Our assembly cells pick up small parts, turn them over and set them down or screw them in. Each cell now uses two separate actuators for this, and they take too much room, so we want one pneumatic swivel/linear module that slides and turns the tool about the same line.

1. Volume: 1,500 a year. Target making cost: 240 euros or less.
2. Stroke 100 mm and swivel 270 degrees, usable separately or together.
3. At 6 bar, before friction: 102.5 N outward, 73.5 N inward and 1.25 N m of torque.
4. Speeds up to 500 mm/s and 1,080 degrees/s.
5. Load: 1 kg along the rod when throttled; an inertia of 0.35e-4 kg m² at full speed; 3.3 N sideways at full stroke; 0.1 N m of torque while sliding.
6. Each end of the swivel must be settable by hand to any angle, with ordinary keys. With air on, the tool may have at most 2 degrees of free rotation.
7. All ends of travel must be cushioned, with no metallic knock at the permitted loads.
8. At most 350 mm long over everything, 75 mm across including anything that is adjusted, and 1.1 kg.
9. Mounting: an M22 x 1.5 nose to ISO 6432, 22 mm long, through a plate, with the nut tightened to 60 N m at most. The sides must also take M5 slot nuts.
10. Tool hubs have an 8 mm H7 bore, 20 mm deep, with a 2 mm keyway to DIN 6885 and an M3 retaining screw.
11. Air: dry, 2.5 to 8 bar, through M5 ports, with one outside valve for each motion. Ambient -10 to 60 °C. No regreasing.
12. Our magnetic switches for T-slot 8 must sense both ends of the stroke. Switches on brackets with M2 screws must sense the ends of the swivel.

**Design reasoning**

The forces fix the cylinder first. The two thrusts differ, so the rod differs in section on the two sides of the piston. A 16 mm bore has 201 mm². With a 10 mm rod in front, the inward force is (201 - 78.5) × 0.6 = 73.5 N. For 102.5 N outward, only about 30 mm² may be lost behind the piston. A 5.5 mm square takes 30.0 mm² and gives 102.6 N. A square can also carry torque, and that suggests the layout.

**One rod for two motions**

The obvious alternative is a cylinder that carries a rotary unit on its rod. An aluminium drum 58 mm across and 31 mm long weighs up to 220 g, or 2.2 N, out of a side-load allowance of 3.3 N. Its hoses would flex at every stroke, and the rod would still need a guide against turning. I keep the rotary drive still, at the rear, and run the square tail through its hollow shaft. The tail slides in the shaft and turns with it.

For the rotary drive I compare a rack and pinion with a vane. A pinion round this shaft needs a pitch diameter of at least 14 mm, so 270 degrees takes 33 mm of rack travel. With 33 mm of teeth, a piston of about 8 mm at each end and the travel, the housing is about 82 mm across, over the 75 mm limit. A vane fits. In a chamber 41 mm across and 12 mm wide, on a 17 mm hub, it gives (20.5² - 8.5²)/2 × 12 × 0.6 = 1,253 N mm. At 8 bar I rate it at 1.66 N m, and at 2.5 bar it gives 0.52 N m.

**Keeping air in a chamber with corners**

The vane and the fixed divider are glass-filled polyamide, and each has polyurethane moulded round its edges as two thin opposed lips. Pressure changes sides, so each lip seals in its turn. The chamber lies wholly in the rear housing and the front housing is its lid, so no lip runs across a seam. Thin skirts at the ends of the hub close the path round the divider's foot.

The cylinder's rear chamber opens onto the shaft. At 8 bar it pushes the shaft back with (154 - 30) × 0.8 = 99 N. The front circlip takes this, not the press fit of the bearing. The wall under its groove is only 0.75 mm, but 99 N over 25 mm² is 4 MPa. The price is that the vane's axial place depends on a chain of tolerances, and I estimate that the lips at the rear wall could be bent as little as 0.03 mm. Leakage there must be tested.

**The square guide**

A ball guide would take out nearly all play, but the cost target speaks for a plain one and the brief allows 2 degrees. A broached bronze guide with 0.04 mm of play lets the tail turn 0.02/2.25 rad, or 0.5 degrees, each way: 1.0 degree in all. Under 0.1 N m the flats press with about 100/2.25 = 44 N, which costs 7 N of friction at a coefficient of 0.15. Under the full 1.25 N m it would be 83 N, more than the inward force, so the limit on torque while sliding is a real one.

Behind the guide, a square-holed seal turns with the shaft. At full stroke the tail still reaches 3.2 mm behind it.

**Rod, piston and tool**

Tail and rod are separate stainless pieces, plated with nickel. The tail's round stud, 5.37 mm, passes through the brass piston and is bonded 14 mm deep in the rod, with a cross pin. At 1.66 N m the stud sees 55 MPa in torsion, about 85 MPa over the section at its cross hole, and the bond about 2.6 MPa.

At full stroke the tool's centre is 130 mm ahead of the bush in the nose, and the piston's guide band is 23 mm behind it. The 3.3 N side force becomes 22 N at the bush. That bends the rod with only about 5 MPa, but wear of the bush has to be tested.

Notched polyurethane rings cushion the stroke, and PTFE washers on the piston meet them, so that turning at an end doesn't scrub them. I estimate 0.7 mm of give and 750 N for 1 kg at 500 mm/s and 8 bar, and 0.9 mm when warm. The piston's magnet stands 1.2 mm off the shaft when retracted, so the margin is small: 0.3 mm when warm, against which the tolerances must be summed before release.

**Stops that can be set anywhere**

The permitted inertia at 1,080 degrees/s holds only ½ × 0.35e-4 × 18.85² = 6 mJ; while the buffer gives an estimated 0.6 mm, the air at 6 bar adds about 1,250/21 × 0.6 = 36 mJ. Shock absorbers would add cost and length for little, so polyurethane buffers in M8 x 1 screws do the work. Each stop holder locks in a stainless ring with 72 notches, in steps of 5 degrees. Turning the screw in by 2 mm moves the end about 5.5 degrees, so every angle is covered. A toothed clamp under the ring's lip holds each stop with one M3 screw. With the screw at its outer setting, the holder's face becomes a metal stop once the buffer has given 0.95 mm; with the screw turned in, the buffer works alone. The give at 8 bar and 60 °C must still be worked out against that 0.95 mm.

**Body, air and switches**

The barrel is extruded, because its slots, screw cores and air passage all run lengthwise. At 1,500 a year it takes about 170 m of profile. The two housings and the adapter ring form a round drum and are turned from 6061 bar. Its diameter follows from the chamber, the chamber's O-ring and four M3 screws on a 25 mm radius, whose heads must clear the 38 mm barrel: 58 mm. Holders and clamps are metal injection moulded, since their outlines and teeth would be slow to mill.

All four ports are on top of the drum, so no hose moves. One cylinder port feeds the rear chamber directly. The other feeds the front chamber through the barrel's corner and a cross drilling in the cap. At 500 mm/s outward the air in a 2 mm airway runs at about 27 m/s.

The switch slots run on 8.5 mm into the adapter ring, to reach the magnet when the piston is retracted, and as far into the front cap. At full stroke the magnet's centre stops 1.2 mm short of the barrel's front face, so slots in the barrel alone would need a switch with its element near the tip; a long reed switch wouldn't do. With the cap's share they pass the magnet's centre by 1.2 + 8.5 = 9.7 mm. That leaves 2.3 mm of metal before the cross drilling and 1 mm round the barrel's end, where 8 bar causes less than 20 MPa. At the rear the slots pass the magnet's centre by only 3.4 mm, because the adapter's rear face has to seal. A long reed switch may not respond there.

The bearings, circlips, bush, rod and piston seals, guide band, magnets, O-rings and fasteners are bought, except the stop screws and their lock nuts.

**Assembly and service**

The vane is moulded onto its shaft, sealed into its housing and fitted with bearings. The piston goes between its rods. The adapter is screwed to the barrel from behind, the piston slides in and the cap closes the front. The vane unit then passes over the tail and is screwed on from the front. The clamps go in before the notched ring covers them, then the holders, the limiting pin and the lever. Seals and guides are greased as they go in. The rod seal snaps into the nose from outside.

**Check against the brief**

- Stroke and swivel: met, 100 mm and 272 degrees.
- Forces and torque at 6 bar before friction: met, 102.6 N, 73.5 N and 1.25 N m.
- Speeds: to be tested.
- Loads: to be tested, above all wear of the bush and the piston's 1.4 mm front land, where I estimate 100 MPa from the 750 N blow.
- Cushioned ends: all four have rings or buffers; that none knocks on metal is to be tested.
- Any swivel angle: met, with 5.5 degrees of trim for steps of 5. Free rotation: met at nominal sizes, 1.0 degree of the 2 allowed; to be tested over the tolerances.
- Length: met, 292 mm retracted and 317 mm extended, of 350 mm. Width: met, 66 mm of 75 mm as the stop screws swing round. Mass: met; I estimate about 880 g of 1,100 g from the pieces.
- Nose, slots, tool seat and ports: met, with an M22 x 1.5 nose 22 mm long, 5.2 mm slots, 8 g7 over 20 mm with a 2 mm key and M3 thread, and M5, but the slot nuts must go in before the cap closes the barrel's end. None is in the model yet, and the buyer must say how many to put in. At 60 N m the nut pulls about 13.6 kN, which is 71 MPa in the nose and 49 MPa of shear in the 4.4 mm web behind it; with bending I estimate about 100 MPa there, against a yield of about 240 MPa.
- Pressure and temperature range, and life without regreasing: to be tested, above all the swivel's friction at 2.5 bar.
- Switches: the buyer's own are to be tested at every end, above all at the rear of the stroke, where 3.4 mm of slot past the magnet's centre may shut out long reed switches; the front has 9.7 mm. The lever carries a magnet for the swivel, and each holder has an M2 thread and a groove for the bracket.
- Cost: not costed; the pieces and assembly must be priced against the 240 euros before release. The plain guide, the buffers, the extruded barrel and the moulded stop parts serve it.

Two limits remain. Neither motion has a brake, so nothing holds when the air fails. On a vertical rod 1 kg could then drop by up to 100 mm, so the manual must require a pilot-operated check valve with a hand vent for that position, in the hose close to the port that carries the load: the front chamber's with the tool down, the rear chamber's with the tool up. It adds cost to the cell and goes beyond one outside valve for each motion, so the buyer must be asked, and how far the load still sinks has to be tested. And the tail's M3 thread is no mounting face, because the tail runs 24.5 mm into the shaft.

design.py (build123d, millimetres) builds the pieces and their assembly, and ends with product, the parts list, where each made piece names the folder of its shop programs. Its other words: bodies: what moves as one, the first standing still; joins: how the copies of a body hold; joints: a tree, each at 0 in the pose drawn; after: joints that move first; holds_by: the pair that keeps a setting, or hand, or load; flexible: thin and springy; stops: copies that meet at the end of a range; order: each copy with the way it comes from, and how far; show: about six seconds of the product at work; stands: false if it is held, hung or bolted down; mounted: what a wall, door or bench holds; comes_out: pulls right out; bends: pressed aside as the other moves; yearly: how many are made in a year; spec: the ratings, loads, sizes and flows of such a product; drives: what moves each axis; tools: tool points with their payload. Part 1 of 2:

FILE: design.py
"""Pneumatic swivel/linear module: bore 16, stroke 100, swivel 272 degrees, square through rod, elastic stops.

Each piece has its z along the rod, toward the tool, and its y upward. Stations (X_...) run from the face of the scale ring.
"""
from math import cos, radians, sin, sqrt, tan

from build123d import *


# ---- Ratings and main sizes
BORE, STROKE, SWIVEL = 16, 100, 272
DRUM_D, BODY_W = 58, 38
AXIS_HEIGHT = DRUM_D / 2
EDGE, LEAD = 0.3, 0.5  # broken edges, lead-in chamfers
DRILL_POINT = 140
PITCH = {2: 0.4, 3: 0.5, 4: 0.7, 5: 0.8, 8: 1, 22: 1.5}
CORD, GLAND_DEPTH, GLAND_W = 1, 0.78, 1.4  # O-rings that stand still
SHAFT_CORD, SHAFT_GLAND_DEPTH, SHAFT_GLAND_W = 1.5, 1.33, 1.9  # O-rings that the shaft turns in, squeezed 11 %
PLATING = 0.01  # hard electroless nickel on shaft and rods; seats, bores and threads are masked

# ---- Lengths and stations
RING_L, REAR_L, FRONT_L, ADAPTER_L, BARREL_L, CAP_L, NOSE_L = 8.5, 11.5, 11, 11, 96, 18, 22
X_FRONT = RING_L + REAR_L
X_ADAPTER = X_FRONT + FRONT_L
X_BARREL = X_ADAPTER + ADAPTER_L
X_CAP = X_BARREL + BARREL_L
X_NOSE = X_CAP + CAP_L
X_NUT, X_TAIL = X_NOSE + 7.5, -88

# ---- Scale ring
RING_D, RING_BORE, RING_NECK_D, RING_NECK_L = 56, 33.5, 53.5, 1.5
LIP_T, PILOT_D = 3, 40  # the lip that the stops grip, and the room under it
RING_SCREW_R, RING_SCREW_ANGLES = 24, (45, 135, 225, 315)
M3_CLEAR, M3_SINK_D, M3_SINK, M4_CLEAR, M4_SINK_D, M4_SINK = 3.4, 6, 3.4, 4.3, 7.5, 4.4
PIN_D, PIN_L, PIN_R, PIN_PROUD = 2.5, 8, 22.3, 1.5
TICK_STEP, TICK_END, TICK_DEPTH = 2, 128, 0.15
TICK_SHORT, TICK_TEN, TICK_THIRTY = (24, 25.8), (22.9, 25.8), (24, 27.4)
NOTCH_STEP, NOTCH_DEPTH, NOTCH_R = 5, 0.55, (16, 17.9)

# ---- Vane drive: 6 bar on this chamber gives 1.25 N m. It lies wholly in the rear housing; the front housing is its lid
CHAMBER_D, CHAMBER_W, HUB_D, X_CHAMBER = 41, 12, 17, 10.5
X_VANE, X_JOINT = X_CHAMBER + CHAMBER_W / 2, X_CHAMBER + CHAMBER_W
BOSS_D, BOSS_NECK_D, PILOT_L = 26.5, 23.5, 1
REGISTER_D, REGISTER_L, SEAM = 55, X_JOINT - X_FRONT, 0.1
BEARING_BORE, BEARING_D, BEARING_W, BEARING_RELIEF_D = 12, 21, 5, 19  # ball bearing 6801
X_BEARING = 27.5  # the front bearing locates the shaft; the rear one slides in its seat
BEARING_GIVE, SHOULDER_PLAY = 0.05, 0.05  # the cylinder's air draws the shaft back: it hangs on the front circlip, and the play lies at the shoulder
X_THRUST = X_BEARING - BEARING_GIVE
OUTER_SEAT_D, INNER_SEAT_D = BEARING_D + 0.01, BEARING_BORE + 0.005  # H7 and k5
JOURNAL_D, JOURNAL_BORE = 14, 14.2
X_SHAFT_GLANDS = (6.6, 24.5)
CHAMBER_ORING, ADAPTER_ORING = 43, 23  # bores of the face seals
DRUM_SCREW_R, DRUM_SCREW_ANGLES, DRUM_THREAD = 25, (0, 90, 180, 270), 10
PORT_D, PORT_FACE_D, PORT_FACE_DEPTH, PORT_THREAD, PORT_MOUTH = 5, 8.5, 0.4, 5, 5.4  # M5 air ports
X_VANE_PORT, VANE_PORT_ANGLE, X_CYLINDER_PORT, CYLINDER_PORT_ANGLE = 14, 20, 37, 30
PORT_DEPTH, AIRWAY_D = 6.5, 2

# Seals of vane and divider, 80 Shore A: two thin opposed lips, of which the air presses one to the wall. Sizes run from the wall, into it
LIP_X, SQUEEZE, LIP_ROOT_W, LIP_ROOT, BLADE_GAP = 1.7, 0.25, 1.4, 2.3, 1.5
HEEL_W, HEEL = 1, 0.4  # the floor between the lips takes gate and parting line, clear of the wall
LIP = [(LIP_ROOT_W / 2, -LIP_ROOT), (LIP_ROOT_W / 2, -1), (2, -0.2), (LIP_X, SQUEEZE), (HEEL_W / 2, -HEEL)]
LIP_OUTER, LIP_INNER = (sqrt(d ** 2 / 4 - LIP_X ** 2) for d in (CHAMBER_D, HUB_D))  # where the lips meet bore and hub
CHAMBER_LEAD = 0.9  # 15 degrees, as deep as the lips are squeezed, so that they fill it
SKIRT_ROOM, SKIRT_LEAD, SKIRT_FOOT = 1.2, 0.2, 0.4  # a thin skirt at each end of the hub runs in a recess of the wall
SKIRT_KEY, SKIRT_OUT, SKIRT_IN = [(15.4, -0.7), (16, -SKIRT_FOOT)], [(17.3, 0.75), (16.8, 1.05)], [(15.8, 0), (16, 1.05)]
BLADE_T, BLADE_W, BLADE_TIP, HUB_W = 4.2, CHAMBER_W - 2 * BLADE_GAP, LIP_OUTER - BLADE_GAP, CHAMBER_W - 2 * SKIRT_FOOT
GUSSET, DRAFT = [(BLADE_T / 2, -9.6), (3.2, -7.4)], 0.5
DIVIDER_FOOT, EAR_R, EAR_FILLET, DOWEL_D, DOWEL_L, DOWEL_SINK = LIP_INNER + BLADE_GAP, 2.2, 0.6, 2, 16, 2
DOWELS, DOWEL_PLAY, DOWEL_MOUTH = [(-3.4, 16), (3.4, 16)], 0.05, 2.65

# ---- Hollow shaft
X_SHAFT, X_SHAFT_END, SHAFT_BORE = -12.5, 34.4, 7.6
SPLINES, SPLINE_D, FLUTE_D, FLUTE_R, SPLINE_PLAY = 6, 11.95, 4, 6.8, 0.03
MASTER_FLUTE, MASTER_R = 1, 7.3  # one shallow flute clocks the shaft in the vane's mould, and the lever fits one way only
CLIP_T, CLIP_GROOVE_D, CLIP_GROOVE_W = 1, 11.5, 1.1  # circlip DIN 471 12 x 1
FLATS, FLATS_AF, FLATS_L = 6, 12.5, 7  # the vane's grip
GUIDE_D, GUIDE_L, GUIDE_GLUE, GUIDE_PLAY, GUIDE_CORNER, GUIDE_MOUTH = 10, 18, 0.03, 0.04, 0.3, 7.8  # 1 degree of backlash
GUIDE_SLOT_W, GUIDE_SLOT_DEPTH = 7.2, 2.5  # takes the square seal's tenon and lip
BALL_D, GUIDE_BALL_R, X_GUIDE_BALL = 2.5, 4.7, X_BEARING + BEARING_W / 2  # a ball under the front bearing keys the guide
SQUARE_SEAL_D, SQUARE_SEAL_T, TENON_W, TENON_H = GUIDE_D + 0.2, 1.2, GUIDE_SLOT_W - 0.1, 0.7
SQUARE_LIP_ROOT, SQUARE_LIP_EDGE, SQUARE_SEAL_L = SQUARE_SEAL_T + TENON_H, 3.1, 3.4
SQUARE_LIP_IN = [(0, 0.15), (SQUARE_LIP_ROOT, 0.1), (SQUARE_LIP_EDGE, -0.2), (SQUARE_SEAL_L, -0.05)]  # z, and the distance from the rod
SQUARE_LIP_OUT = [(SQUARE_LIP_ROOT, 0.7), (SQUARE_SEAL_L, 0.33)]

# ---- Stop lever
X_LEVER, LEVER_T, LEVER_HUB_D, LEVER_COLLAR_D = -10, 9, 20, 14.5
LEVER_ROOT, LEVER_NECK, LEVER_TIP, LEVER_FILLET = 3.9, 15.4, 23.8, 2
CROWN_R, CROWN_AT, CROWN_HALF = 14, 19, 3.3  # the two faces that strike the stops
POINTER_W, POINTER_H = 0.8, 0.5
MAGNET_D, MAGNET_T, MAGNET_R, MAGNET_GLUE = 4, 3, 19.5, 0.1

# ---- Stops: x outward, y along the stop screw
HOLDER_TILT, HOLDER_T, HOLDER_TOP, HOLDER_BOTTOM, HOLDER_OUT, HOLDER_BULGE = 5, 12, 17, 9.6, 25, 1
HOLDER_OUTLINE = [(5.6, 9.5), (7.7, 7.9), (9.4, 7.1), (11.5, 7.1), (16.4, HOLDER_BOTTOM), (HOLDER_OUT + 2, HOLDER_BOTTOM), (HOLDER_OUT + 2, HOLDER_TOP), (10, HOLDER_TOP)]
BRACKET_POCKET, BRACKET_POCKET_DEPTH = [(9.9, 15.1), (13.9, 14.4), (13.9, 16.3), (10.6, 16.3)], 3
BRACKET_SCREW, BRACKET_GROOVE, BRACKET_GROOVE_DEPTH = (18, 13), (20.4, 23), 0.5  # M2 and groove for a switch bracket
CLAMP_R, CLAMP_ANGLE, CLAMP_HOLE, CLAMP_SINK_D, CLAMP_SINK, CLAMP_SCREW_L = 15, 45, 3.2, 5.7, 3, 16
TONGUE_L, TONGUE_GAP, TONGUE_PLAY = 4.6, 3.4, 0.04  # two prongs fill the slot between boss and ring, and straddle the clamp's stem
CLAMP_T, CLAMP_SPAN, CLAMP_PLAY, CLAMP_HEAD_R, CLAMP_MOUTH, STEM_W, STEM_PLAY = 3.6, 28, 0.2, 16.8, 3.4, 5, 0.06
TEETH, TOOTH_H, TOOTH_PLAY, TOOTH_FROM = 5, 0.45, 0.02, 16.9
STOP_D, STOP_L, STOP_X, STOP_Z, STOP_SOCKET = 8, 12, 20, -HOLDER_T / 2, 2.5
STOP_SOCKET_AF, STOP_SOCKET_DEPTH, STOP_SOCKET_DRILL = STOP_SOCKET + 0.04, 3.5, 5
# The buffer, 90 Shore A, gives 0.3 under 6 bar and 0.6 when it stops the permitted inertia; after 0.95 the holder's face is the metal stop
BUFFER_D, BUFFER_HEAD, BUFFER_PRESSED = 5.6, 2.4, 0.3  # its head has room to bulge in the holder's thread
BUFFER_SEAT_D, BUFFER_SINK, BUFFER_BEAD_D, BUFFER_BEAD_W, VENT_D = 4, 4, 4.6, 1, 1.5
LOCK_NUT_AF, LOCK_NUT_T = 10, 3
STOP_OPEN, STOP_TOP, TRIM = 35, 40, 2
STOP_TRAVEL = (STOP_OPEN - SWIVEL / 2, STOP_TOP)
STRIKE = radians(SWIVEL / 2 - STOP_OPEN - 90 + HOLDER_TILT)
BUFFER_TIP = CROWN_AT * sin(STRIKE) - (CROWN_R - CROWN_HALF) * cos(STRIKE) + CROWN_R - BUFFER_PRESSED
STOP_END = BUFFER_TIP + BUFFER_HEAD

# ---- Barrel and front cap
CORNER, TOP_RECESS_W, TOP_RECESS_DEPTH = 5, 20.4, 2
SENSOR_X, SENSOR_NECK, SENSOR_W, SENSOR_LIP, SENSOR_DEPTH = 4.55, 5.3, 6.7, 3.3, 6.3  # T-slot 8 for cylinder switches
SWITCH_ROOM, SWITCH_ROOM_R = 8.5, 1.6  # both switch slots run on into the adapter ring and the front cap, so that a switch reaches the magnet at each end of the stroke
SLOT_NECK, SLOT_LIP, SLOT_W, SLOT_WALL, SLOT_DEPTH, SLOT_FLOOR = 5.2, 1.4, 10.6, 3.6, 6.4, 5  # for M5 slot nuts
BAND_W, BAND_DEPTH = 6, 0.4
BODY_SCREWS = [(x, y) for x in (-14, 14) for y in (-9.5, 9.5)]
BODY_THREAD = 14
PASSAGE, PASSAGE_D, PASSAGE_SEAT_D = (-11.6, 14.2), 3, 5.2  # air to the front chamber
AIRWAY_LEAN, AIRWAY_L = 15, {1: 18.3, -1: 8.3}  # past the switches: from the far port to the rear chamber, from the near one to the passage
SPIGOT_D, SPIGOT_PLAY, SPIGOT_REAR, SPIGOT_FRONT, SPIGOT_GLAND = 20, 0.04, 3.8, 12.4, 1
SPIGOT_TIP_D, SPIGOT_TIP_L = 18.4, 2.5  # air passes round the tip
PLUG_Z, PLUG_D, PLUG_MOUTH, PLUG_DEPTH = 11.8, BALL_D - 0.1, 3.2, 2.4
NOSE_D, NOSE_RELIEF_D, NOSE_RELIEF_L = 22, 19.7, 3  # M22 x 1.5 to ISO 6432
NUT_AF, NUT_T, NUT_CORNER = 32, 11, 1  # tightened with 60 N m at most
BUSH_D, BUSH_L, BUSH_OVERSIZE, BUSH_SHOULDER, ROD_CLEAR = 12, 12, 0.05, 1.5, 10.4
WIPER_D, WIPER_L, WIPER_BEAD_D, WIPER_BEAD = 16, 7, 17.2, (2.5, 4)  # rod seal 10 x 16 x 7
CUSHION_D, CUSHION_BORE, CUSHION_T, CUSHION_SINK, CUSHION_NOTCH = 16, 12.6, 2, 0.8, 2  # 90 Shore A
CUSHION_RIM_D = 17.6  # the barrel's end traps this rim
SPIGOT_ROOM = CUSHION_T - CUSHION_SINK
ADAPTER_CLEAR_DEPTH, ADAPTER_BORE = 3.2, 13

# ---- Piston and rods. From the rear: magnet, thrust washer, guide band, two seals, thrust washer
RING_MAGNET_D, RING_MAGNET_BORE, RING_MAGNET_T, RING_MAGNET_GLUE = 12, 7, 2.5, 0.05  # the magnet stays under the switch slots at full stroke, and off the shaft as the cushion gives
WASHER_D, WASHER_BORE, WASHER_T, WASHER_PLAY = 15, 8, 0.5, 0.1  # the piston swivels on these, not on the cushions
WASHER_SEAT_D, WASHER_SEAT_L = WASHER_BORE - WASHER_PLAY, WASHER_T + WASHER_PLAY
PISTON_D, PISTON_BODY_L, PISTON_LAND, PISTON_CORE_D = 15.7, 11.2, 0.8, 10
SEAL_GROOVE_W, SEAL_W, GUIDE_BAND_W, GUIDE_BAND_T, GUIDE_BAND_PLAY = 2.4, 2.1, 2.5, 0.8, 0.06  # the rest of the body is the front land, which meets the thrust washer
PISTON_BOSS_L = RING_MAGNET_T + WASHER_SEAT_L
PISTON_L = PISTON_BOSS_L + PISTON_BODY_L
X_CUSHION = X_BARREL - SPIGOT_REAR
X_PISTON = X_CUSHION + WASHER_T - PISTON_BOSS_L
X_ROD = X_PISTON + PISTON_L
ROD_D, ROD_PLAY, ROD_PROUD, SEAT_D, SEAT_PLAY, SEAT_L = 10, 0.04, 6, 8, 0.03, 20  # once plated, rod 10 f8 and tool seat 8 g7
X_TIP = X_NOSE + NOSE_L + ROD_PROUD + SEAT_L
ROD_L = X_TIP - X_ROD
KEY_W, KEY_L, KEY_DEPTH = 2, 16, 1.2  # DIN 6885 A
KEYWAY_W = KEY_W - 0.02  # P9
END_THREAD = 9  # M3 in both rod ends. The tail runs 24.5 into the shaft's bore at full stroke, and takes nothing wider than itself
SQUARE, SQUARE_CORNER, TAIL_LEAD = 5.5, 0.5, 0.4  # the chamfer opens the square seal's lip
BARE_SQUARE = SQUARE - 2 * PLATING
STUD_D, STUD_PLAY, STUD_SEAT = 5.4, 0.03, 14  # the square rod's round end, bonded in piston and rod
RUN_OUT, STUD_FREE = 1.2, 0.2  # it runs out at 45 degrees, clear of the piston, so that only the pin sets its depth
CROSS_PIN_D, CROSS_PIN_L, CROSS_PIN_AT = 2, 8, 6  # a spring pin holds the key square to the tail
PISTON_ORING, PISTON_GLAND_D = 5, 6.9

BASE = (Align.CENTER, Align.CENTER, Align.MIN)
CUT = Mode.SUBTRACT


# ---- Features
def polar(r, angle):
    """The point at that angle from the top, toward +x."""
    return r * sin(radians(angle)), r * cos(radians(angle))


def chamfered(profile):
    """A profile of (diameter, z) corners; a third number chamfers that corner."""
    points = []
    for k, (d, z, *size) in enumerate(profile):
        for other in (profile[k - 1], profile[k + 1]) if size else ():
            way = Vector((other[0] - d) / 2, other[1] - z).normalized() * size[0]
            points.append((d + 2 * way.X, z + way.Y))
        points += [] if size else [(d, z)]
    return points


def turned(profile, mode=Mode.ADD):
    """Revolves what lies between a profile and the z axis."""
    points = chamfered(profile)
    points = [(0, points[0][1])] * (points[0][0] > 0) + points + [(0, points[-1][1])] * (points[-1][0] > 0)
    add(Solid.revolve(Face(Wire.make_polygon([(d / 2, 0, z) for d, z in points])), 360, Axis.Z), mode=mode)


def ring(inner, outer, z, width, mode=Mode.ADD):
    """A plain ring, or a groove."""
    turned([(0, z), (outer, z), (outer, z + width)], mode) if not inner else add(
        Solid.make_cylinder(outer / 2, width, Plane.XY.offset(z)) - Solid.make_cylinder(inner / 2, width, Plane.XY.offset(z)), mode=mode)


def hole(d, z0, z1, point=False):
    """A hole from z0 to z1, with a flat floor or the drill's point."""
    tip = [(0, z1 + (1 if z1 > z0 else -1) * d / 2 / tan(radians(DRILL_POINT / 2)))] if point else []
    turned([(d, z0), (d, z1), *tip], CUT)


def countersink(d, z, way):
    """90 degrees, from the face at z."""
    turned([(d, z), (0, z + way * d / 2)], CUT)


def drill_depth(d, thread):
    return thread + 2.5 * PITCH[d]


def tapped(d, z, thread):
    """A blind tapped hole from the face at z; the sign of thread is its way."""
    way = 1 if thread > 0 else -1
    hole(d, z, z + thread)
    hole(d - PITCH[d], z, z + way * drill_depth(d, abs(thread)), point=True)


def port_plane(z, angle):
    """The spot face of a port, looking outward."""
    return Plane((*polar(DRUM_D / 2 - PORT_FACE_DEPTH, angle), z), x_dir=(0, 0, 1), z_dir=(*polar(1, angle), 0))


def port(z, angle, down_to=None):
    """An M5 port, and the airway from its floor down to a radius."""
    with Locations(port_plane(z, angle)):
        hole(PORT_FACE_D, 1, 0)
        hole(PORT_D, 0, -PORT_THREAD)
        hole(PORT_D - PITCH[PORT_D], 0, -PORT_DEPTH, point=True)
        countersink(PORT_MOUTH, 0, -1)
        if down_to:
            hole(AIRWAY_D, 0, down_to - DRUM_D / 2 + PORT_FACE_DEPTH, point=True)


def face_gland(oring):
    """Inner and outer diameter of a face seal's groove; the ring lies against the outer wall."""
    outer = oring + 2 * CORD + 0.2
    return outer - 2 * GLAND_W, outer


def vee_cut(r0, r1, depth):
    """What a 90 degree cutter takes out of the plane z = 0, downward, along y."""
    bar = Solid.extrude(Face(Wire.make_polygon([(-depth, r0, 0), (depth, r0, 0), (0, r0, -depth)])), (0, r1 - r0, 0))
    ends = [Solid.make_cone(depth, 0, depth, Plane((0, r, 0), x_dir=(way, 0, 0), z_dir=(0, 0, -1)), 180) for r, way in ((r0, 1), (r1, -1))]
    return bar.fuse(*ends)


def mirrored(half):
    return half + [(-x, y) for x, y in reversed(half)]


# ---- Swivel section
def ticks():
    """Angle from the top and radii of each tick; the ring's screws interrupt the scale."""
    marks = [(180 + a, TICK_THIRTY if a % 30 == 0 else TICK_TEN if a % 10 == 0 else TICK_SHORT) for a in range(-TICK_END, TICK_END + 1, TICK_STEP)]
    return [(a, radii) for a, radii in marks if min(abs(a - screw) for screw in RING_SCREW_ANGLES) > 7]


RING_OUT = [(0, 0), (RING_D, 0, 0.4), (RING_D, RING_L - RING_NECK_L, EDGE), (RING_NECK_D, RING_L - RING_NECK_L), (RING_NECK_D, RING_L)]
RING_IN = [(RING_BORE, 0), (RING_BORE, LIP_T), (PILOT_D, LIP_T), (PILOT_D, RING_L - EDGE), (PILOT_D + 2 * EDGE, RING_L)]


def make_scale_ring():
    with BuildPart() as piece:
        turned(RING_OUT)
        turned(RING_IN, CUT)
        with Locations(*[polar(RING_SCREW_R, a) for a in RING_SCREW_ANGLES]):
            hole(M3_CLEAR, 0, RING_L)
            hole(M3_SINK_D, 0, M3_SINK)
        with Locations(polar(PIN_R, 0)):
            hole(PIN_D, 0, RING_L)
        with Locations((0, 0, LIP_T)), PolarLocations(0, 360 // NOTCH_STEP):
            add(vee_cut(*NOTCH_R, NOTCH_DEPTH), mode=CUT)
        add([Rot(0, 0, -a) * Rot(0, 180, 0) * vee_cut(*radii, TICK_DEPTH) for a, radii in ticks()], mode=CUT)
    return piece.part


X_PILOT = RING_L - PILOT_L
SHAFT_GLAND_D = JOURNAL_D + 2 * SHAFT_GLAND_DEPTH
RING_THREAD = 8
REAR_OUT = [(0, 0), (BOSS_D, 0), (BOSS_D, X_PILOT), (PILOT_D - 0.05, X_PILOT, EDGE), (PILOT_D - 0.05, RING_L), (DRUM_D, RING_L, 0.4),
            (DRUM_D, X_FRONT - SEAM, EDGE), (REGISTER_D - 0.04, X_FRONT - SEAM), (REGISTER_D - 0.04, X_JOINT, EDGE), (0, X_JOINT)]
REAR_IN = [(BEARING_D + 2 * EDGE, 0), (OUTER_SEAT_D, EDGE), (OUTER_SEAT_D, BEARING_W + 0.5), (JOURNAL_BORE, BEARING_W + 0.5),
           (JOURNAL_BORE, X_CHAMBER - SKIRT_ROOM), (HUB_D, X_CHAMBER - SKIRT_ROOM), (HUB_D, X_CHAMBER, SKIRT_LEAD), (CHAMBER_D, X_CHAMBER),
           (CHAMBER_D, X_JOINT - CHAMBER_LEAD), (CHAMBER_D + 2 * SQUEEZE, X_JOINT)]


def make_rear_housing():
    with BuildPart() as piece:
        turned(REAR_OUT)
        turned(REAR_IN, CUT)
        ring(BOSS_NECK_D, BOSS_D + 1, LIP_T, X_PILOT - LIP_T, CUT)
        hole(SHAFT_GLAND_D, X_SHAFT_GLANDS[0], X_SHAFT_GLANDS[0] + SHAFT_GLAND_W)
        with Locations(*DOWELS):
            hole(DOWEL_D, X_CHAMBER, X_CHAMBER - DOWEL_SINK)
        with Locations(*[polar(DRUM_SCREW_R, a) for a in DRUM_SCREW_ANGLES]):
            tapped(3, X_JOINT, -DRUM_THREAD)
        with Locations(*[polar(RING_SCREW_R, a) for a in RING_SCREW_ANGLES]):
            tapped(3, RING_L, RING_THREAD)
        for side in (-1, 1):
            port(X_VANE_PORT, side * VANE_PORT_ANGLE, down_to=CHAMBER_D / 2 - 1)
    return piece.part


FRONT_SEAT, FRONT_GLAND = X_BEARING - X_FRONT, X_SHAFT_GLANDS[1] - X_FRONT
DOWEL_ROOM = DOWEL_L - DOWEL_SINK - CHAMBER_W + 0.3
FRONT_OUT = [(0, 0), (DRUM_D, 0, EDGE), (DRUM_D, FRONT_L, EDGE), (0, FRONT_L)]
FRONT_IN = [(REGISTER_D + 2 * EDGE, 0), (REGISTER_D, EDGE), (REGISTER_D, REGISTER_L), (HUB_D, REGISTER_L, SKIRT_LEAD), (HUB_D, REGISTER_L + SKIRT_ROOM),
            (JOURNAL_BORE, REGISTER_L + SKIRT_ROOM), (JOURNAL_BORE, FRONT_SEAT - 0.3), (BEARING_RELIEF_D, FRONT_SEAT - 0.3), (BEARING_RELIEF_D, FRONT_SEAT), (OUTER_SEAT_D, FRONT_SEAT),
            (OUTER_SEAT_D, FRONT_L - EDGE), (BEARING_D + 2 * EDGE, FRONT_L)]


def make_front_housing():
    with BuildPart() as piece:
        turned(FRONT_OUT)
        turned(FRONT_IN, CUT)
        hole(SHAFT_GLAND_D, FRONT_GLAND, FRONT_GLAND + SHAFT_GLAND_W)
        ring(*face_gland(CHAMBER_ORING), REGISTER_L, GLAND_DEPTH, CUT)
        ring(*face_gland(ADAPTER_ORING), FRONT_L - GLAND_DEPTH, GLAND_DEPTH, CUT)
        with Locations(*DOWELS):
            hole(DOWEL_D + DOWEL_PLAY, REGISTER_L, REGISTER_L + DOWEL_ROOM, point=True)
            countersink(DOWEL_MOUTH, REGISTER_L, 1)
        with Locations(*[polar(DRUM_SCREW_R, a) for a in DRUM_SCREW_ANGLES]):
            hole(M3_CLEAR, 0, FRONT_L)
    return piece.part


SHAFT_L = X_SHAFT_END - X_SHAFT
SHAFT_SEAT, SHAFT_JOURNAL, SHAFT_FRONT, SHAFT_MIDDLE = -X_SHAFT, BEARING_W - X_SHAFT, X_THRUST - SHOULDER_PLAY - X_SHAFT, X_VANE - X_SHAFT
SHAFT_CLIPS = (X_LEVER - X_SHAFT - CLIP_GROOVE_W, X_THRUST + BEARING_W + CLIP_T - X_SHAFT - CLIP_GROOVE_W)
SHAFT_OUT = [(0, 0), (SPLINE_D, 0, 0.7), (SPLINE_D, SHAFT_SEAT), (INNER_SEAT_D, SHAFT_SEAT), (INNER_SEAT_D, SHAFT_JOURNAL), (JOURNAL_D, SHAFT_JOURNAL, LEAD),
             (JOURNAL_D, SHAFT_FRONT, LEAD), (INNER_SEAT_D, SHAFT_FRONT), (INNER_SEAT_D, SHAFT_L, EDGE), (0, SHAFT_L)]
SHAFT_FLOOR = SHAFT_L - GUIDE_L - SQUARE_SEAL_T
SHAFT_IN = [(SHAFT_BORE, 0), (SHAFT_BORE, SHAFT_FLOOR), (GUIDE_D, SHAFT_FLOOR), (GUIDE_D, SHAFT_L - EDGE), (GUIDE_D + 2 * EDGE, SHAFT_L)]
FLUTES = [polar(MASTER_R if k == MASTER_FLUTE else FLUTE_R, (k + 0.5) * 360 / SPLINES) for k in range(SPLINES)]
FLUTE_L = SHAFT_SEAT + 0.3


def flats(z):
    with Locations((0, 0, z)), PolarLocations(FLATS_AF / 2 + 1, FLATS):
        Box(2, JOURNAL_D, FLATS_L, mode=CUT)


def ball_plane(z):
    """Through the centre of the guide's ball, looking outward."""
    return Plane((0, GUIDE_BALL_R, z), x_dir=(0, 0, 1), z_dir=(0, 1, 0))


def make_hollow_shaft():
    with BuildPart() as piece:
        turned(SHAFT_OUT)
        turned(SHAFT_IN, CUT)
        for z in SHAFT_CLIPS:
            ring(CLIP_GROOVE_D, JOURNAL_D, z, CLIP_GROOVE_W, CUT)
        with Locations(*FLUTES):
            hole(FLUTE_D, 0, FLUTE_L)
        flats(SHAFT_MIDDLE)
        with Locations(ball_plane(X_GUIDE_BALL - X_SHAFT)):
            hole(BALL_D, BALL_D, 0)
    return piece.part


def shaft_in_vane():
    """The stretch of the shaft that the vane is moulded on."""
    with BuildPart() as shaft:
        Cylinder(JOURNAL_D / 2, CHAMBER_W)
        flats(0)
    return shaft.part


def seal_frame(y0, y1):
    """The lips round a blade, between the chamber's sides and walls at y0 and y1; their corners are chamfered to enter the bore."""
    side, middle, room = CHAMBER_W / 2, (y0 + y1) / 2, 2 * SQUEEZE
    with BuildPart() as frame:
        with BuildLine() as path:
            Polyline((0, middle, side), (0, y1, side), (0, y1, -side), (0, y0, -side), (0, y0, side), close=True)
        with BuildSketch(Plane((0, middle, side), x_dir=(1, 0, 0), z_dir=(0, -1, 0))):
            Polygon(*mirrored(LIP), align=None)
        sweep(path=path.line, transition=Transition.RIGHT)
        with BuildSketch(Plane.YZ) as outline, Locations((middle, 0)):
            Rectangle(y1 - y0 + 2 * room, CHAMBER_W + 2 * room)
            chamfer(outline.vertices(), 2 * room - SQUEEZE)
        extrude(amount=BLADE_T, both=True, mode=Mode.INTERSECT)
    return frame.part


def on_hub(z):
    """The hub's diameter at z, with its draft."""
    return HUB_D - 2 * z * tan(radians(DRAFT)), z


HUB = [on_hub(-HUB_W / 2), on_hub(HUB_W / 2)]


def make_vane_seal():
    """One closed seal: the lips round the blade, and a skirt at each end of the hub."""
    frame, side = seal_frame(-LIP_OUTER, 0), CHAMBER_W / 2
    with BuildPart() as piece:
        add(frame)
        turned(HUB, CUT)
        for way in (-1, 1):
            with Locations((0, -HUB_D / 2, way * (side - (LIP_ROOT + SKIRT_FOOT) / 2))):
                Box(LIP_ROOT_W, 2 * (HUB_D - JOURNAL_D), LIP_ROOT - SKIRT_FOOT)
            key, outside, inside = ([(d, way * (side + z)) for d, z in profile] for profile in (SKIRT_KEY, SKIRT_OUT, SKIRT_IN))
            turned([*key, on_hub(way * HUB_W / 2), on_hub(way * side), *outside])
            turned(inside, CUT)
        hole(JOURNAL_D, -CHAMBER_W, CHAMBER_W)
    return piece.part


def make_vane():
    """The divider's lips run on the hub's moulded skin, which has no seam."""
    seal, shaft = make_vane_seal(), shaft_in_vane()
    with BuildPart() as piece:
        with BuildSketch(Plane.XY.offset(-BLADE_W / 2)):
            Polygon(*mirrored([(BLADE_T / 2, -BLADE_TIP), *GUSSET]), align=None)
        extrude(amount=BLADE_W, taper=DRAFT)
        turned(HUB)
        add([seal, shaft], mode=CUT)
    return piece.part


def make_divider_seal():
    return seal_frame(LIP_INNER, LIP_OUTER)


def divider_blank():
    with BuildPart() as piece:
        with BuildSketch() as outline:
            with Locations((0, DIVIDER_FOOT)):
                Rectangle(BLADE_T, BLADE_TIP - DIVIDER_FOOT, align=(Align.CENTER, Align.MIN))
            with Locations((0, DOWELS[0][1])):
                SlotCenterToCenter(DOWELS[1][0] - DOWELS[0][0], 2 * EAR_R)
            fillet([v for v in outline.vertices() if abs(abs(v.X) - BLADE_T / 2) < 0.01 and DIVIDER_FOOT + 0.1 < v.Y < BLADE_TIP - 0.1], EAR_FILLET)
        extrude(amount=BLADE_W / 2, both=True, taper=DRAFT)
    return piece.part


def make_divider():
    blank, seal = divider_blank(), make_divider_seal()
    with BuildPart() as piece:
        add(blank)
        add(seal, mode=CUT)
        with Locations(*DOWELS):
            hole(DOWEL_D + DOWEL_PLAY, -BLADE_W, BLADE_W)
    return piece.part


X_GUIDE = X_SHAFT_END - GUIDE_L
GUIDE_OUT = [(0, 0), (GUIDE_D - GUIDE_GLUE, 0, EDGE), (GUIDE_D - GUIDE_GLUE, GUIDE_L, EDGE), (0, GUIDE_L)]
GUIDE_IN = [(SQUARE, GUIDE_L - (GUIDE_MOUTH - SQUARE) / 2), (GUIDE_MOUTH, GUIDE_L)]
BALL_SINK = BALL_D / 2 * tan(radians(DRILL_POINT / 4))  # from the ball's centre to where the drill's cone begins


def make_square_guide():
    with BuildPart() as piece:
        turned(GUIDE_OUT)
        with BuildSketch():
            RectangleRounded(SQUARE + GUIDE_PLAY, SQUARE + GUIDE_PLAY, GUIDE_CORNER)
        extrude(amount=GUIDE_L, mode=CUT)
        turned(GUIDE_IN, CUT)
        Box(GUIDE_SLOT_W, GUIDE_D, GUIDE_SLOT_DEPTH, align=BASE, mode=CUT)
        with Locations(ball_plane(X_GUIDE_BALL - X_GUIDE)):
            hole(BALL_D, BALL_D, -BALL_SINK, point=True)
    return piece.part


def round_the_rod(sections, mode):
    """A loft through squares, each at a z and a distance from the square rod."""
    with BuildPart() as lofted:
        for z, grown in sections:
            with BuildSketch(Plane.XY.offset(z)):
                RectangleRounded(SQUARE + 2 * grown, SQUARE + 2 * grown, SQUARE_CORNER + grown)
        loft(ruled=True)
    add(lofted.part, mode=mode)


def make_square_seal():
    """A disc that clears the rod, a tenon that clocks it in the guide, and a thin lip that the air presses on the rod."""
    with BuildPart() as piece:
        ring(0, SQUARE_SEAL_D, 0, SQUARE_LIP_ROOT)
        with Locations((0, 0, SQUARE_SEAL_T)), PolarLocations(TENON_W, 2):
            Box(TENON_W, SQUARE_SEAL_D, TENON_H, align=BASE, mode=CUT)
        round_the_rod(SQUARE_LIP_OUT, Mode.ADD)
        round_the_rod(SQUARE_LIP_IN, CUT)
    return piece.part


# ---- Stop system
def lever_outline():
    def crown(r):
        return CROWN_HALF - CROWN_R + sqrt(CROWN_R ** 2 - (r - CROWN_AT) ** 2), -r

    root = (LEVER_ROOT, -sqrt(LEVER_HUB_D ** 2 / 4 - LEVER_ROOT ** 2))
    with BuildSketch() as outline:
        with BuildLine():
            Polyline((0, 0), root, crown(LEVER_NECK))
            ThreePointArc(crown(LEVER_NECK), crown(CROWN_AT), crown(LEVER_TIP))
            Polyline(crown(LEVER_TIP), (POINTER_W / 2, -LEVER_TIP), (0, -LEVER_TIP - POINTER_H))
            mirror(about=Plane.YZ)
        make_face()
        Circle(LEVER_HUB_D / 2)
        fillet([v for v in outline.vertices() if abs(v.Y - root[1]) < 0.01], LEVER_FILLET)
    return outline.sketch


def spline_bore():
    with BuildSketch() as section:
        Circle(BEARING_BORE / 2)
        with Locations(*FLUTES):
            Circle(FLUTE_D / 2 - SPLINE_PLAY, mode=CUT)
    return section.sketch


def make_stop_lever():
    outline, splines = lever_outline(), spline_bore()
    with BuildPart() as piece:
        extrude(outline, LEVER_T, dir=(0, 0, 1))
        ring(0, LEVER_COLLAR_D, LEVER_T, -X_LEVER - LEVER_T)
        extrude(splines, -X_LEVER, dir=(0, 0, 1), mode=CUT)
        with Locations((0, -MAGNET_R)):
            hole(MAGNET_D + MAGNET_GLUE, 0, MAGNET_T)
    return piece.part


def sector(r0, r1, span):
    """A piece of a ring, about the y axis."""
    with BuildSketch() as section:
        Circle(r1)
        Circle(r0, mode=CUT)
        Polygon((0, 0), polar(2 * r1, span / 2), polar(2 * r1, -span / 2), align=None, mode=Mode.INTERSECT)
    return section.sketch


STOP_PLANE = Plane((STOP_X, 0, STOP_Z), x_dir=(0, 0, 1), z_dir=(0, 1, 0))
TONGUE_IN, TONGUE_OUT = BOSS_D + 2 * TONGUE_PLAY, RING_BORE - 2 * TONGUE_PLAY
FORK_HALF, FORK_FLOOR = (STEM_W + STEM_PLAY) / 2, LIP_T - 0.1
FORK = [(TONGUE_GAP / 2, 0), (TONGUE_GAP / 2 + 0.05, FORK_FLOOR), (FORK_HALF, FORK_FLOOR), (FORK_HALF, TONGUE_L - EDGE), (FORK_HALF + EDGE, TONGUE_L)]


def holder_blank(stock=0):
    """The left holder without its threads; as moulded, its prongs have stock on both arcs."""
    def arc(d, way):
        return [(d + 2 * way * stock, 0), (d + way * stock, TONGUE_L - EDGE - stock / 2), (d - 2 * way * EDGE, TONGUE_L)]

    (g0, g1), deep = BRACKET_GROOVE, BRACKET_GROOVE_DEPTH
    with BuildPart() as piece:
        with BuildSketch(Plane.XY.offset(-HOLDER_T / 2)):
            Polygon(*HOLDER_OUTLINE, align=None)
        extrude(amount=HOLDER_T, both=True, taper=DRAFT)
        with BuildSketch(Plane.XZ):
            with BuildLine():
                Polyline((HOLDER_OUT, 0), (HOLDER_OUT, TONGUE_L), (0, TONGUE_L), (0, -HOLDER_T), (g0, -HOLDER_T), (g0 + deep, deep - HOLDER_T), (g1 - deep, deep - HOLDER_T),
                         (g1, -HOLDER_T), (HOLDER_OUT, -HOLDER_T))
                ThreePointArc((HOLDER_OUT, -HOLDER_T), (HOLDER_OUT + HOLDER_BULGE, -HOLDER_T / 2), (HOLDER_OUT, 0))
            make_face()
        extrude(amount=-2 * HOLDER_TOP, mode=Mode.INTERSECT)
        turned([(2 * DRUM_D, -HOLDER_T), (2 * DRUM_D, 0), *arc(TONGUE_OUT, 1)], Mode.INTERSECT)
        turned(arc(TONGUE_IN, -1), CUT)
        with BuildSketch(Plane.XZ.rotated((0, 0, -CLAMP_ANGLE))):
            Polygon(*mirrored(FORK), align=None)
        extrude(amount=-RING_D / 2, mode=CUT)
        with BuildSketch(Plane.XY.offset(-HOLDER_T)):
            Polygon(*BRACKET_POCKET, align=None)
        extrude(amount=BRACKET_POCKET_DEPTH, mode=CUT)
        with Locations(polar(CLAMP_R, CLAMP_ANGLE)):
            hole(CLAMP_HOLE, -HOLDER_T, 0)
            hole(CLAMP_SINK_D, -HOLDER_T, CLAMP_SINK - HOLDER_T)
    return piece.part


def make_left_stop_holder():
    blank = holder_blank()
    with BuildPart() as piece:
        add(blank)
        with Locations(STOP_PLANE):
            hole(STOP_D, 0, 2 * HOLDER_TOP)
        with Locations(BRACKET_SCREW):
            hole(2, -HOLDER_T, STOP_Z)
    return piece.part


def make_right_stop_holder():
    left = make_left_stop_holder()
    with BuildPart() as piece:
        add(left)
        mirror(about=Plane.YZ, mode=Mode.REPLACE)
    return piece.part


def clamp_blank():
    """A T: the toothed head grips under the ring's lip, the stem under the boss's."""
    head, foot = sector(CLAMP_HEAD_R, PILOT_D / 2 - CLAMP_PLAY, CLAMP_SPAN), NOTCH_DEPTH - TOOTH_PLAY
    with BuildPart() as piece:
        with BuildSketch():
            Rectangle(STEM_W, CLAMP_HEAD_R + 1, align=(Align.CENTER, Align.MIN))
            Circle(BOSS_NECK_D / 2 + CLAMP_PLAY, mode=CUT)
            add(head)
        extrude(amount=CLAMP_T, taper=DRAFT)
        with BuildSketch(*[Plane(Rot(0, 0, (k - (TEETH - 1) / 2) * NOTCH_STEP) * Plane.XZ.offset(-NOTCH_R[1]).location) for k in range(TEETH)]):
            Polygon(*mirrored([(foot - TOOTH_H, -TOOTH_H), (foot, 0)]), align=None)
        extrude(amount=NOTCH_R[1] - TOOTH_FROM)
    return piece.part


def make_stop_clamp():
    blank = clamp_blank()
    with BuildPart() as piece:
        add(blank)
        with Locations((0, CLAMP_R)):
            hole(3, 0, CLAMP_T)
            countersink(CLAMP_MOUTH, 0, 1)
    return piece.part


STOP_OUT = [(0, 0), (STOP_D, 0, 0.7), (STOP_D, STOP_L, 0.7), (0, STOP_L)]
BUFFER_GROOVE_D, BUFFER_L = BUFFER_BEAD_D + 0.1, BUFFER_HEAD + BUFFER_SINK


def make_stop_screw():
    with BuildPart() as piece:
        turned(STOP_OUT)
        hole(BUFFER_SEAT_D, 0, BUFFER_SINK)
        hole(BUFFER_GROOVE_D, BUFFER_SINK - BUFFER_BEAD_W, BUFFER_SINK)
        hole(VENT_D, 0, STOP_L)
        hole(STOP_SOCKET, STOP_L, STOP_L - STOP_SOCKET_DRILL, point=True)
        with BuildSketch(Plane.XY.offset(STOP_L)):
            RegularPolygon(STOP_SOCKET_AF / 2, 6, major_radius=False)
        extrude(amount=-STOP_SOCKET_DEPTH, mode=CUT)
    return piece.part


def make_buffer():
    """The head bears on the screw's end; the stem snaps into it."""
    bead = BUFFER_L - BUFFER_BEAD_W
    with BuildPart() as piece:
        turned([(0, 0), (BUFFER_D, 0, EDGE), (BUFFER_D, BUFFER_HEAD), (BUFFER_SEAT_D, BUFFER_HEAD), (BUFFER_SEAT_D, bead), (BUFFER_BEAD_D, bead), (BUFFER_BEAD_D, BUFFER_L, LEAD), (0, BUFFER_L)])
    return piece.part


def nut_crown(af, t):
    """The 30 degree chamfers of a hexagon nut."""
    corners = af / cos(radians(30)) + 0.2
    drop = (corners - 0.97 * af) / 2 * tan(radians(30))
    return [(0, 0), (0.97 * af, 0), (corners, drop), (corners, t - drop), (0.97 * af, t), (0, t)]


def hex_nut(d, af, t, corner=0):
    with BuildPart() as piece:
        with BuildSketch() as outline:
            RegularPolygon(af / 2, 6, major_radius=False)
            if corner:
                fillet(outline.vertices(), corner)
        extrude(amount=t)
        turned(nut_crown(af, t), Mode.INTERSECT)
        hole(d, 0, t)
    return piece.part


def make_lock_nut():
    return hex_nut(STOP_D, LOCK_NUT_AF, LOCK_NUT_T)


# ---- Linear section
ADAPTER_SEAT = X_BEARING + BEARING_W - X_ADAPTER + 0.05
ADAPTER_FLOOR = ADAPTER_L - SPIGOT_REAR - SPIGOT_ROOM
ADAPTER_PORT = X_CYLINDER_PORT - X_ADAPTER
ADAPTER_OUT = [(0, 0), (DRUM_D, 0, EDGE), (DRUM_D, ADAPTER_L, EDGE), (0, ADAPTER_L)]
ADAPTER_IN = [(BEARING_D + 2 * EDGE, 0), (BEARING_D, EDGE), (BEARING_D, ADAPTER_SEAT), (BEARING_RELIEF_D, ADAPTER_SEAT), (BEARING_RELIEF_D, ADAPTER_CLEAR_DEPTH),
              (ADAPTER_BORE, ADAPTER_CLEAR_DEPTH), (ADAPTER_BORE, ADAPTER_FLOOR - CUSHION_SINK), (CUSHION_D, ADAPTER_FLOOR - CUSHION_SINK), (CUSHION_D, ADAPTER_FLOOR),
              (SPIGOT_D, ADAPTER_FLOOR), (SPIGOT_D, ADAPTER_L - LEAD), (SPIGOT_D + 2 * LEAD, ADAPTER_L)]


SWITCHES = [(side * SENSOR_X, BODY_W / 2 - TOP_RECESS_DEPTH - SENSOR_DEPTH / 2) for side in (-1, 1)]


def airway_plane(side):
    """Halfway down a cylinder port, looking along its airway."""
    return Plane((*polar(DRUM_D / 2 - PORT_FACE_DEPTH - PORT_DEPTH / 2, side * CYLINDER_PORT_ANGLE), ADAPTER_PORT), x_dir=(0, 0, 1),
                 z_dir=(*polar(-1, side * (CYLINDER_PORT_ANGLE - AIRWAY_LEAN)), 0))


def make_adapter_ring():
    with BuildPart() as piece:
        turned(ADAPTER_OUT)
        turned(ADAPTER_IN, CUT)
        with Locations(*BODY_SCREWS):
            hole(M4_CLEAR, 0, ADAPTER_L)
            hole(M4_SINK_D, 0, M4_SINK)
        with Locations(*[polar(DRUM_SCREW_R, a) for a in DRUM_SCREW_ANGLES]):
            hole(M3_CLEAR, 0, ADAPTER_L)
            hole(M3_SINK_D, ADAPTER_L, ADAPTER_L - M3_SINK)
        with BuildSketch(Plane.XY.offset(ADAPTER_L)), Locations(*SWITCHES):
            RectangleRounded(SENSOR_W, SENSOR_DEPTH, SWITCH_ROOM_R)
        extrude(amount=-SWITCH_ROOM, mode=CUT)
        for side, length in AIRWAY_L.items():
            port(ADAPTER_PORT, side * CYLINDER_PORT_ANGLE)
            with Locations(airway_plane(side)):
                hole(AIRWAY_D, 0, length, point=True)
        with Locations(PASSAGE):
            hole(PASSAGE_D, ADAPTER_L, ADAPTER_PORT - 1, point=True)
            hole(PASSAGE_SEAT_D, ADAPTER_L, ADAPTER_L - GLAND_DEPTH)
    return piece.part


def barrel_outline():
    a = BODY_W / 2
    floor = a - TOP_RECESS_DEPTH
    side = [(a, -SLOT_NECK / 2), (a - SLOT_LIP, -SLOT_NECK / 2), (a - SLOT_LIP, -SLOT_W / 2), (a - SLOT_WALL, -SLOT_W / 2), (a - SLOT_DEPTH, -SLOT_FLOOR / 2)]
    sensor = [(SENSOR_NECK / 2 + LEAD, floor), (SENSOR_NECK / 2, floor - LEAD), (SENSOR_NECK / 2, floor - SENSOR_LIP), (SENSOR_W / 2, floor - SENSOR_LIP - 0.4), (SENSOR_W / 2, floor - SENSOR_DEPTH)]
    return mirrored([(a - CORNER, -a), (a, CORNER - a), *side, *[(x, -y) for x, y in reversed(side)], (a, a - CORNER), (a - CORNER, a),
                     (TOP_RECESS_W / 2, a), (TOP_RECESS_W / 2, floor), *[(SENSOR_X + x, y) for x, y in mirrored(sensor)]])


BARREL_ENDS = (-SPIGOT_REAR, BARREL_L + SPIGOT_FRONT)
BARREL_GLANDS = (-SPIGOT_GLAND - GLAND_W, BARREL_L + SPIGOT_GLAND)
BARREL_OUT = [(0, BARREL_ENDS[0]), (SPIGOT_D - SPIGOT_PLAY, BARREL_ENDS[0], EDGE), (SPIGOT_D - SPIGOT_PLAY, 0), (2 * BODY_W, 0), (2 * BODY_W, BARREL_L),
              (SPIGOT_D - SPIGOT_PLAY, BARREL_L), (SPIGOT_D - SPIGOT_PLAY, BARREL_ENDS[1] - SPIGOT_TIP_L - 1), (SPIGOT_TIP_D, BARREL_ENDS[1] - SPIGOT_TIP_L),
              (SPIGOT_TIP_D, BARREL_ENDS[1]), (0, BARREL_ENDS[1])]
BARREL_IN = [(BORE + 2 * LEAD, BARREL_ENDS[0]), (BORE, BARREL_ENDS[0] + LEAD), (BORE, BARREL_ENDS[1] - LEAD), (BORE + 2 * LEAD, BARREL_ENDS[1])]


def make_barrel():
    with BuildPart() as piece:
        with BuildSketch(Plane.XY.offset(BARREL_ENDS[0])):
            Polygon(*barrel_outline(), align=None)
            with Locations(*BODY_SCREWS):
                Circle((4 - PITCH[4]) / 2, mode=CUT)
            with Locations(PASSAGE):
                Circle(PASSAGE_D / 2, mode=CUT)
        extrude(amount=BARREL_ENDS[1] - BARREL_ENDS[0])
        turned(BARREL_OUT, Mode.INTERSECT)
        turned(BARREL_IN, CUT)
        for z in BARREL_GLANDS:
            ring(SPIGOT_D - 2 * GLAND_DEPTH, SPIGOT_D, z, GLAND_W, CUT)
        with Locations(*BODY_SCREWS):
            hole(4, 0, BODY_THREAD)
            hole(4, BARREL_L, BARREL_L - BODY_THREAD)
    return piece.part


def body_octagon():
    a = BODY_W / 2
    return mirrored([(a - CORNER, -a), (a, CORNER - a), (a, a - CORNER), (a - CORNER, a)])


def cap_outline():
    a, (bottom, low, high, top) = BODY_W / 2, body_octagon()[:4]
    return mirrored([bottom, low, (a, -BAND_W / 2), (a - BAND_DEPTH, -BAND_W / 2), (a - BAND_DEPTH, BAND_W / 2), (a, BAND_W / 2), high, top,
                     (TOP_RECESS_W / 2, a), (TOP_RECESS_W / 2, a - BAND_DEPTH)])


CAP_END, CAP_FLOOR = CAP_L + NOSE_L, SPIGOT_FRONT + SPIGOT_ROOM
CAP_CUSHION, CAP_WIPER = CAP_FLOOR + CUSHION_SINK, CAP_END - WIPER_L
CAP_BUSH = CAP_WIPER - BUSH_SHOULDER - BUSH_L
CAP_OUT = [(0, 0), (2 * BODY_W, 0), (2 * BODY_W, CAP_L), (NOSE_D, CAP_L), (NOSE_D, CAP_END, 1.2), (0, CAP_END)]

CAP_IN = [(SPIGOT_D + 2 * LEAD, 0), (SPIGOT_D, LEAD), (SPIGOT_D, CAP_FLOOR), (CUSHION_D, CAP_FLOOR), (CUSHION_D, CAP_CUSHION), (BUSH_D, CAP_CUSHION, EDGE), (BUSH_D, CAP_BUSH + BUSH_L),
          (ROD_CLEAR, CAP_BUSH + BUSH_L), (ROD_CLEAR, CAP_WIPER), (WIPER_D, CAP_WIPER), (WIPER_D, CAP_END - LEAD), (WIPER_D + 2 * LEAD, CAP_END)]
PLUG_UNDER = (BODY_W - CORNER + PASSAGE[0] - PASSAGE[1]) / 2
PLUG_PLANE = Plane((PASSAGE[0] - PLUG_UNDER, PASSAGE[1] + PLUG_UNDER, PLUG_Z), x_dir=(0, 0, 1), z_dir=(-1, 1, 0))
PLUG_DRILL = 14.5  # from the chamfer into the spigot's bore


def make_front_cap():
    with BuildPart() as piece:
        with BuildSketch():
            Polygon(*body_octagon(), align=None)
        extrude(amount=CAP_END)
        chamfer(piece.edges().group_by(Axis.Z)[0], BAND_DEPTH)
        with BuildSketch():
            Polygon(*cap_outline(), align=None)
        extrude(amount=CAP_END, mode=Mode.INTERSECT)
        turned(CAP_OUT, Mode.INTERSECT)
        turned(CAP_IN, CUT)
        ring(NOSE_RELIEF_D, NOSE_D, CAP_L, NOSE_RELIEF_L, CUT)
        hole(WIPER_BEAD_D, CAP_END - WIPER_BEAD[1], CAP_END - WIPER_BEAD[0])
        with Locations(*BODY_SCREWS):
            hole(M4_CLEAR, 0, CAP_L)
            hole(M4_SINK_D, CAP_L, CAP_L - M4_SINK)
        with BuildSketch(), Locations(*SWITCHES):
            RectangleRounded(SENSOR_W, SENSOR_DEPTH, SWITCH_ROOM_R)
        extrude(amount=SWITCH_ROOM, mode=CUT)
        with Locations(PASSAGE):
            hole(AIRWAY_D, 0, PLUG_Z + 1, point=True)
            hole(PASSAGE_SEAT_D, 0, GLAND_DEPTH)
        with Locations(PLUG_PLANE):
            hole(AIRWAY_D, 0, -PLUG_DRILL)
            hole(PLUG_D, 0, -PLUG_DEPTH, point=True)
            countersink(PLUG_MOUTH, 0, -1)
    return piece.part


def make_cushion_ring():
    with BuildPart() as piece:
        ring(CUSHION_BORE, CUSHION_D + 0.1, 0, CUSHION_T)
        ring(CUSHION_BORE, CUSHION_RIM_D, CUSHION_SINK, SPIGOT_ROOM)
        with Locations((0, 0, CUSHION_SINK)), PolarLocations(CUSHION_D / 2, 4, 45):
            Box(CUSHION_D / 2, CUSHION_NOTCH, SPIGOT_ROOM, align=BASE, mode=CUT)
    return piece.part


BAND_SEAT_D, BAND_GROOVE_W = BORE - GUIDE_BAND_PLAY - 2 * GUIDE_BAND_T, GUIDE_BAND_W + 0.1
BAND_GROOVE = PISTON_BOSS_L + PISTON_LAND
SEAL_GROOVES = [BAND_GROOVE + BAND_GROOVE_W + PISTON_LAND + k * (SEAL_GROOVE_W + PISTON_LAND) for k in (0, 1)]
PISTON_GROOVES = [(BAND_SEAT_D, BAND_GROOVE, BAND_GROOVE_W), *[(PISTON_CORE_D, z, SEAL_GROOVE_W) for z in SEAL_GROOVES]]
PISTON_OUT = [(0, 0), (RING_MAGNET_BORE - RING_MAGNET_GLUE, 0, 0.2), (RING_MAGNET_BORE - RING_MAGNET_GLUE, RING_MAGNET_T), (WASHER_SEAT_D, RING_MAGNET_T), (WASHER_SEAT_D, PISTON_BOSS_L),
              (PISTON_D, PISTON_BOSS_L, EDGE), (PISTON_D, PISTON_L, EDGE), (0, PISTON_L)]


def make_piston():
    with BuildPart() as piece:
        turned(PISTON_OUT)
        for d, z, width in PISTON_GROOVES:
            ring(d, BORE, z, width, CUT)
        hole(STUD_D, 0, PISTON_L)
        hole(PISTON_GLAND_D, PISTON_L, PISTON_L - GLAND_W)
    return piece.part


ROD_OUT = [(0, 0), (WASHER_SEAT_D, 0), (WASHER_SEAT_D, WASHER_SEAT_L), (ROD_D - ROD_PLAY, WASHER_SEAT_L), (ROD_D - ROD_PLAY, ROD_L - SEAT_L, LEAD),
           (SEAT_D - SEAT_PLAY, ROD_L - SEAT_L), (SEAT_D - SEAT_PLAY, ROD_L, LEAD), (0, ROD_L)]
KEY_AT = ROD_L - SEAT_L / 2
STUD_REAMED, STUD_DRILLED, STUD_DRILL_D = STUD_SEAT + 0.5, STUD_SEAT + 1.5, STUD_D - 0.2


def make_piston_rod():
    with BuildPart() as piece:
        turned(ROD_OUT)
        hole(STUD_D, 0, STUD_REAMED)
        hole(STUD_DRILL_D, 0, STUD_DRILLED, point=True)
        tapped(3, ROD_L, -END_THREAD)
        with BuildSketch(Plane((0, SEAT_D / 2 - KEY_DEPTH, KEY_AT), x_dir=(0, 0, 1), z_dir=(0, 1, 0))):
            SlotCenterToCenter(KEY_L - KEY_W, KEYWAY_W)
        extrude(amount=KEY_W, mode=CUT)
        with Locations(Plane.YZ.shift_origin((0, 0, CROSS_PIN_AT))):
            hole(CROSS_PIN_D, -ROD_D, ROD_D)
    return piece.part


STUD_ROOT, STUD_PIN, STUD_END = X_PISTON - STUD_FREE - X_TAIL, X_ROD + CROSS_PIN_AT - X_TAIL, X_ROD + STUD_SEAT - X_TAIL
SQUARE_OUT = [(0, 0), (STUD_D - STUD_PLAY + 2 * RUN_OUT, 0), (STUD_D - STUD_PLAY + 2 * RUN_OUT, STUD_ROOT - RUN_OUT), (STUD_D - STUD_PLAY, STUD_ROOT), (STUD_D - STUD_PLAY, STUD_END, 0.6), (0, STUD_END)]


def make_square_rod():
    with BuildPart() as piece:
        with BuildSketch():
            RectangleRounded(BARE_SQUARE, BARE_SQUARE, SQUARE_CORNER)
        extrude(amount=STUD_END)
        chamfer(piece.edges().group_by(Axis.Z)[0], TAIL_LEAD)
        turned(SQUARE_OUT, Mode.INTERSECT)
        tapped(3, 0, END_THREAD)
        with Locations(Plane.YZ.shift_origin((0, 0, STUD_PIN))):
            hole(CROSS_PIN_D, -ROD_D, ROD_D)
    return piece.part


# ---- Bought parts
def make_screw(d, length):
    """ISO 4762."""
    head, key = {3: (5.5, 2.5), 4: (7, 3)}[d]
    with BuildPart() as piece:
        turned([(0, -length), (d, -length, 0.12 * d), (d, 0), (head, 0), (head, d, 0.09 * d), (0, d)])
        with BuildSketch(Plane.XY.offset(d)):
            RegularPolygon(key / 2, 6, major_radius=False)
        extrude(amount=-0.55 * d, mode=CUT)
    return piece.part


def make_mounting_nut():
    return hex_nut(NOSE_D, NUT_AF, NUT_T, NUT_CORNER)


def make_oring(bore, cord=CORD):
    with BuildPart() as piece:
        Torus((bore + cord) / 2, cord / 2)
    return piece.part


def make_pin(d, length):
    with BuildPart() as piece:
        turned([(0, 0), (d, 0, 0.1 * d), (d, length, 0.1 * d), (0, length)])
    return piece.part


def make_spring_pin(d, length):
    """ISO 8752."""
    with BuildPart() as piece:
        turned([(0, 0), (d, 0, 0.1 * d), (d, length, 0.1 * d), (0, length)])
        hole(0.6 * d, 0, length)
        with Locations((-d / 2, 0)):
            Box(d, 0.3, length, align=BASE, mode=CUT)
    return piece.part


def make_bearing_inner_ring():
    with BuildPart() as piece:
        ring(BEARING_BORE, 14.9, 0, BEARING_W)
    return piece.part


def make_bearing_outer_ring():
    with BuildPart() as piece:
        turned([(0, 0), (BEARING_D, 0, EDGE), (BEARING_D, BEARING_W, EDGE), (0, BEARING_W)])
        hole(15.3, 0, BEARING_W)
        hole(BEARING_RELIEF_D, 0, 0.3)
        hole(BEARING_RELIEF_D, BEARING_W, BEARING_W - 0.3)
    return piece.part


def make_circlip():
    with BuildPart() as piece:
        with BuildSketch():
            with Locations((0, 0.35)):
                Circle(7.15)
            with Locations((0, -6.4)):
                RectangleRounded(7, 4, 0.8)
                Rectangle(1, 6, mode=CUT)
            Circle(CLIP_GROOVE_D / 2, mode=CUT)
            with Locations((-2, -7), (2, -7)):
                Circle(0.85, mode=CUT)
        extrude(amount=CLIP_T)
    return piece.part


def make_rod_bush():
    with BuildPart() as piece:
        turned([(0, 0), (BUSH_D + BUSH_OVERSIZE, 0, EDGE), (BUSH_D + BUSH_OVERSIZE, BUSH_L, EDGE), (0, BUSH_L)])
        hole(ROD_D + 0.02, 0, BUSH_L)
    return piece.part
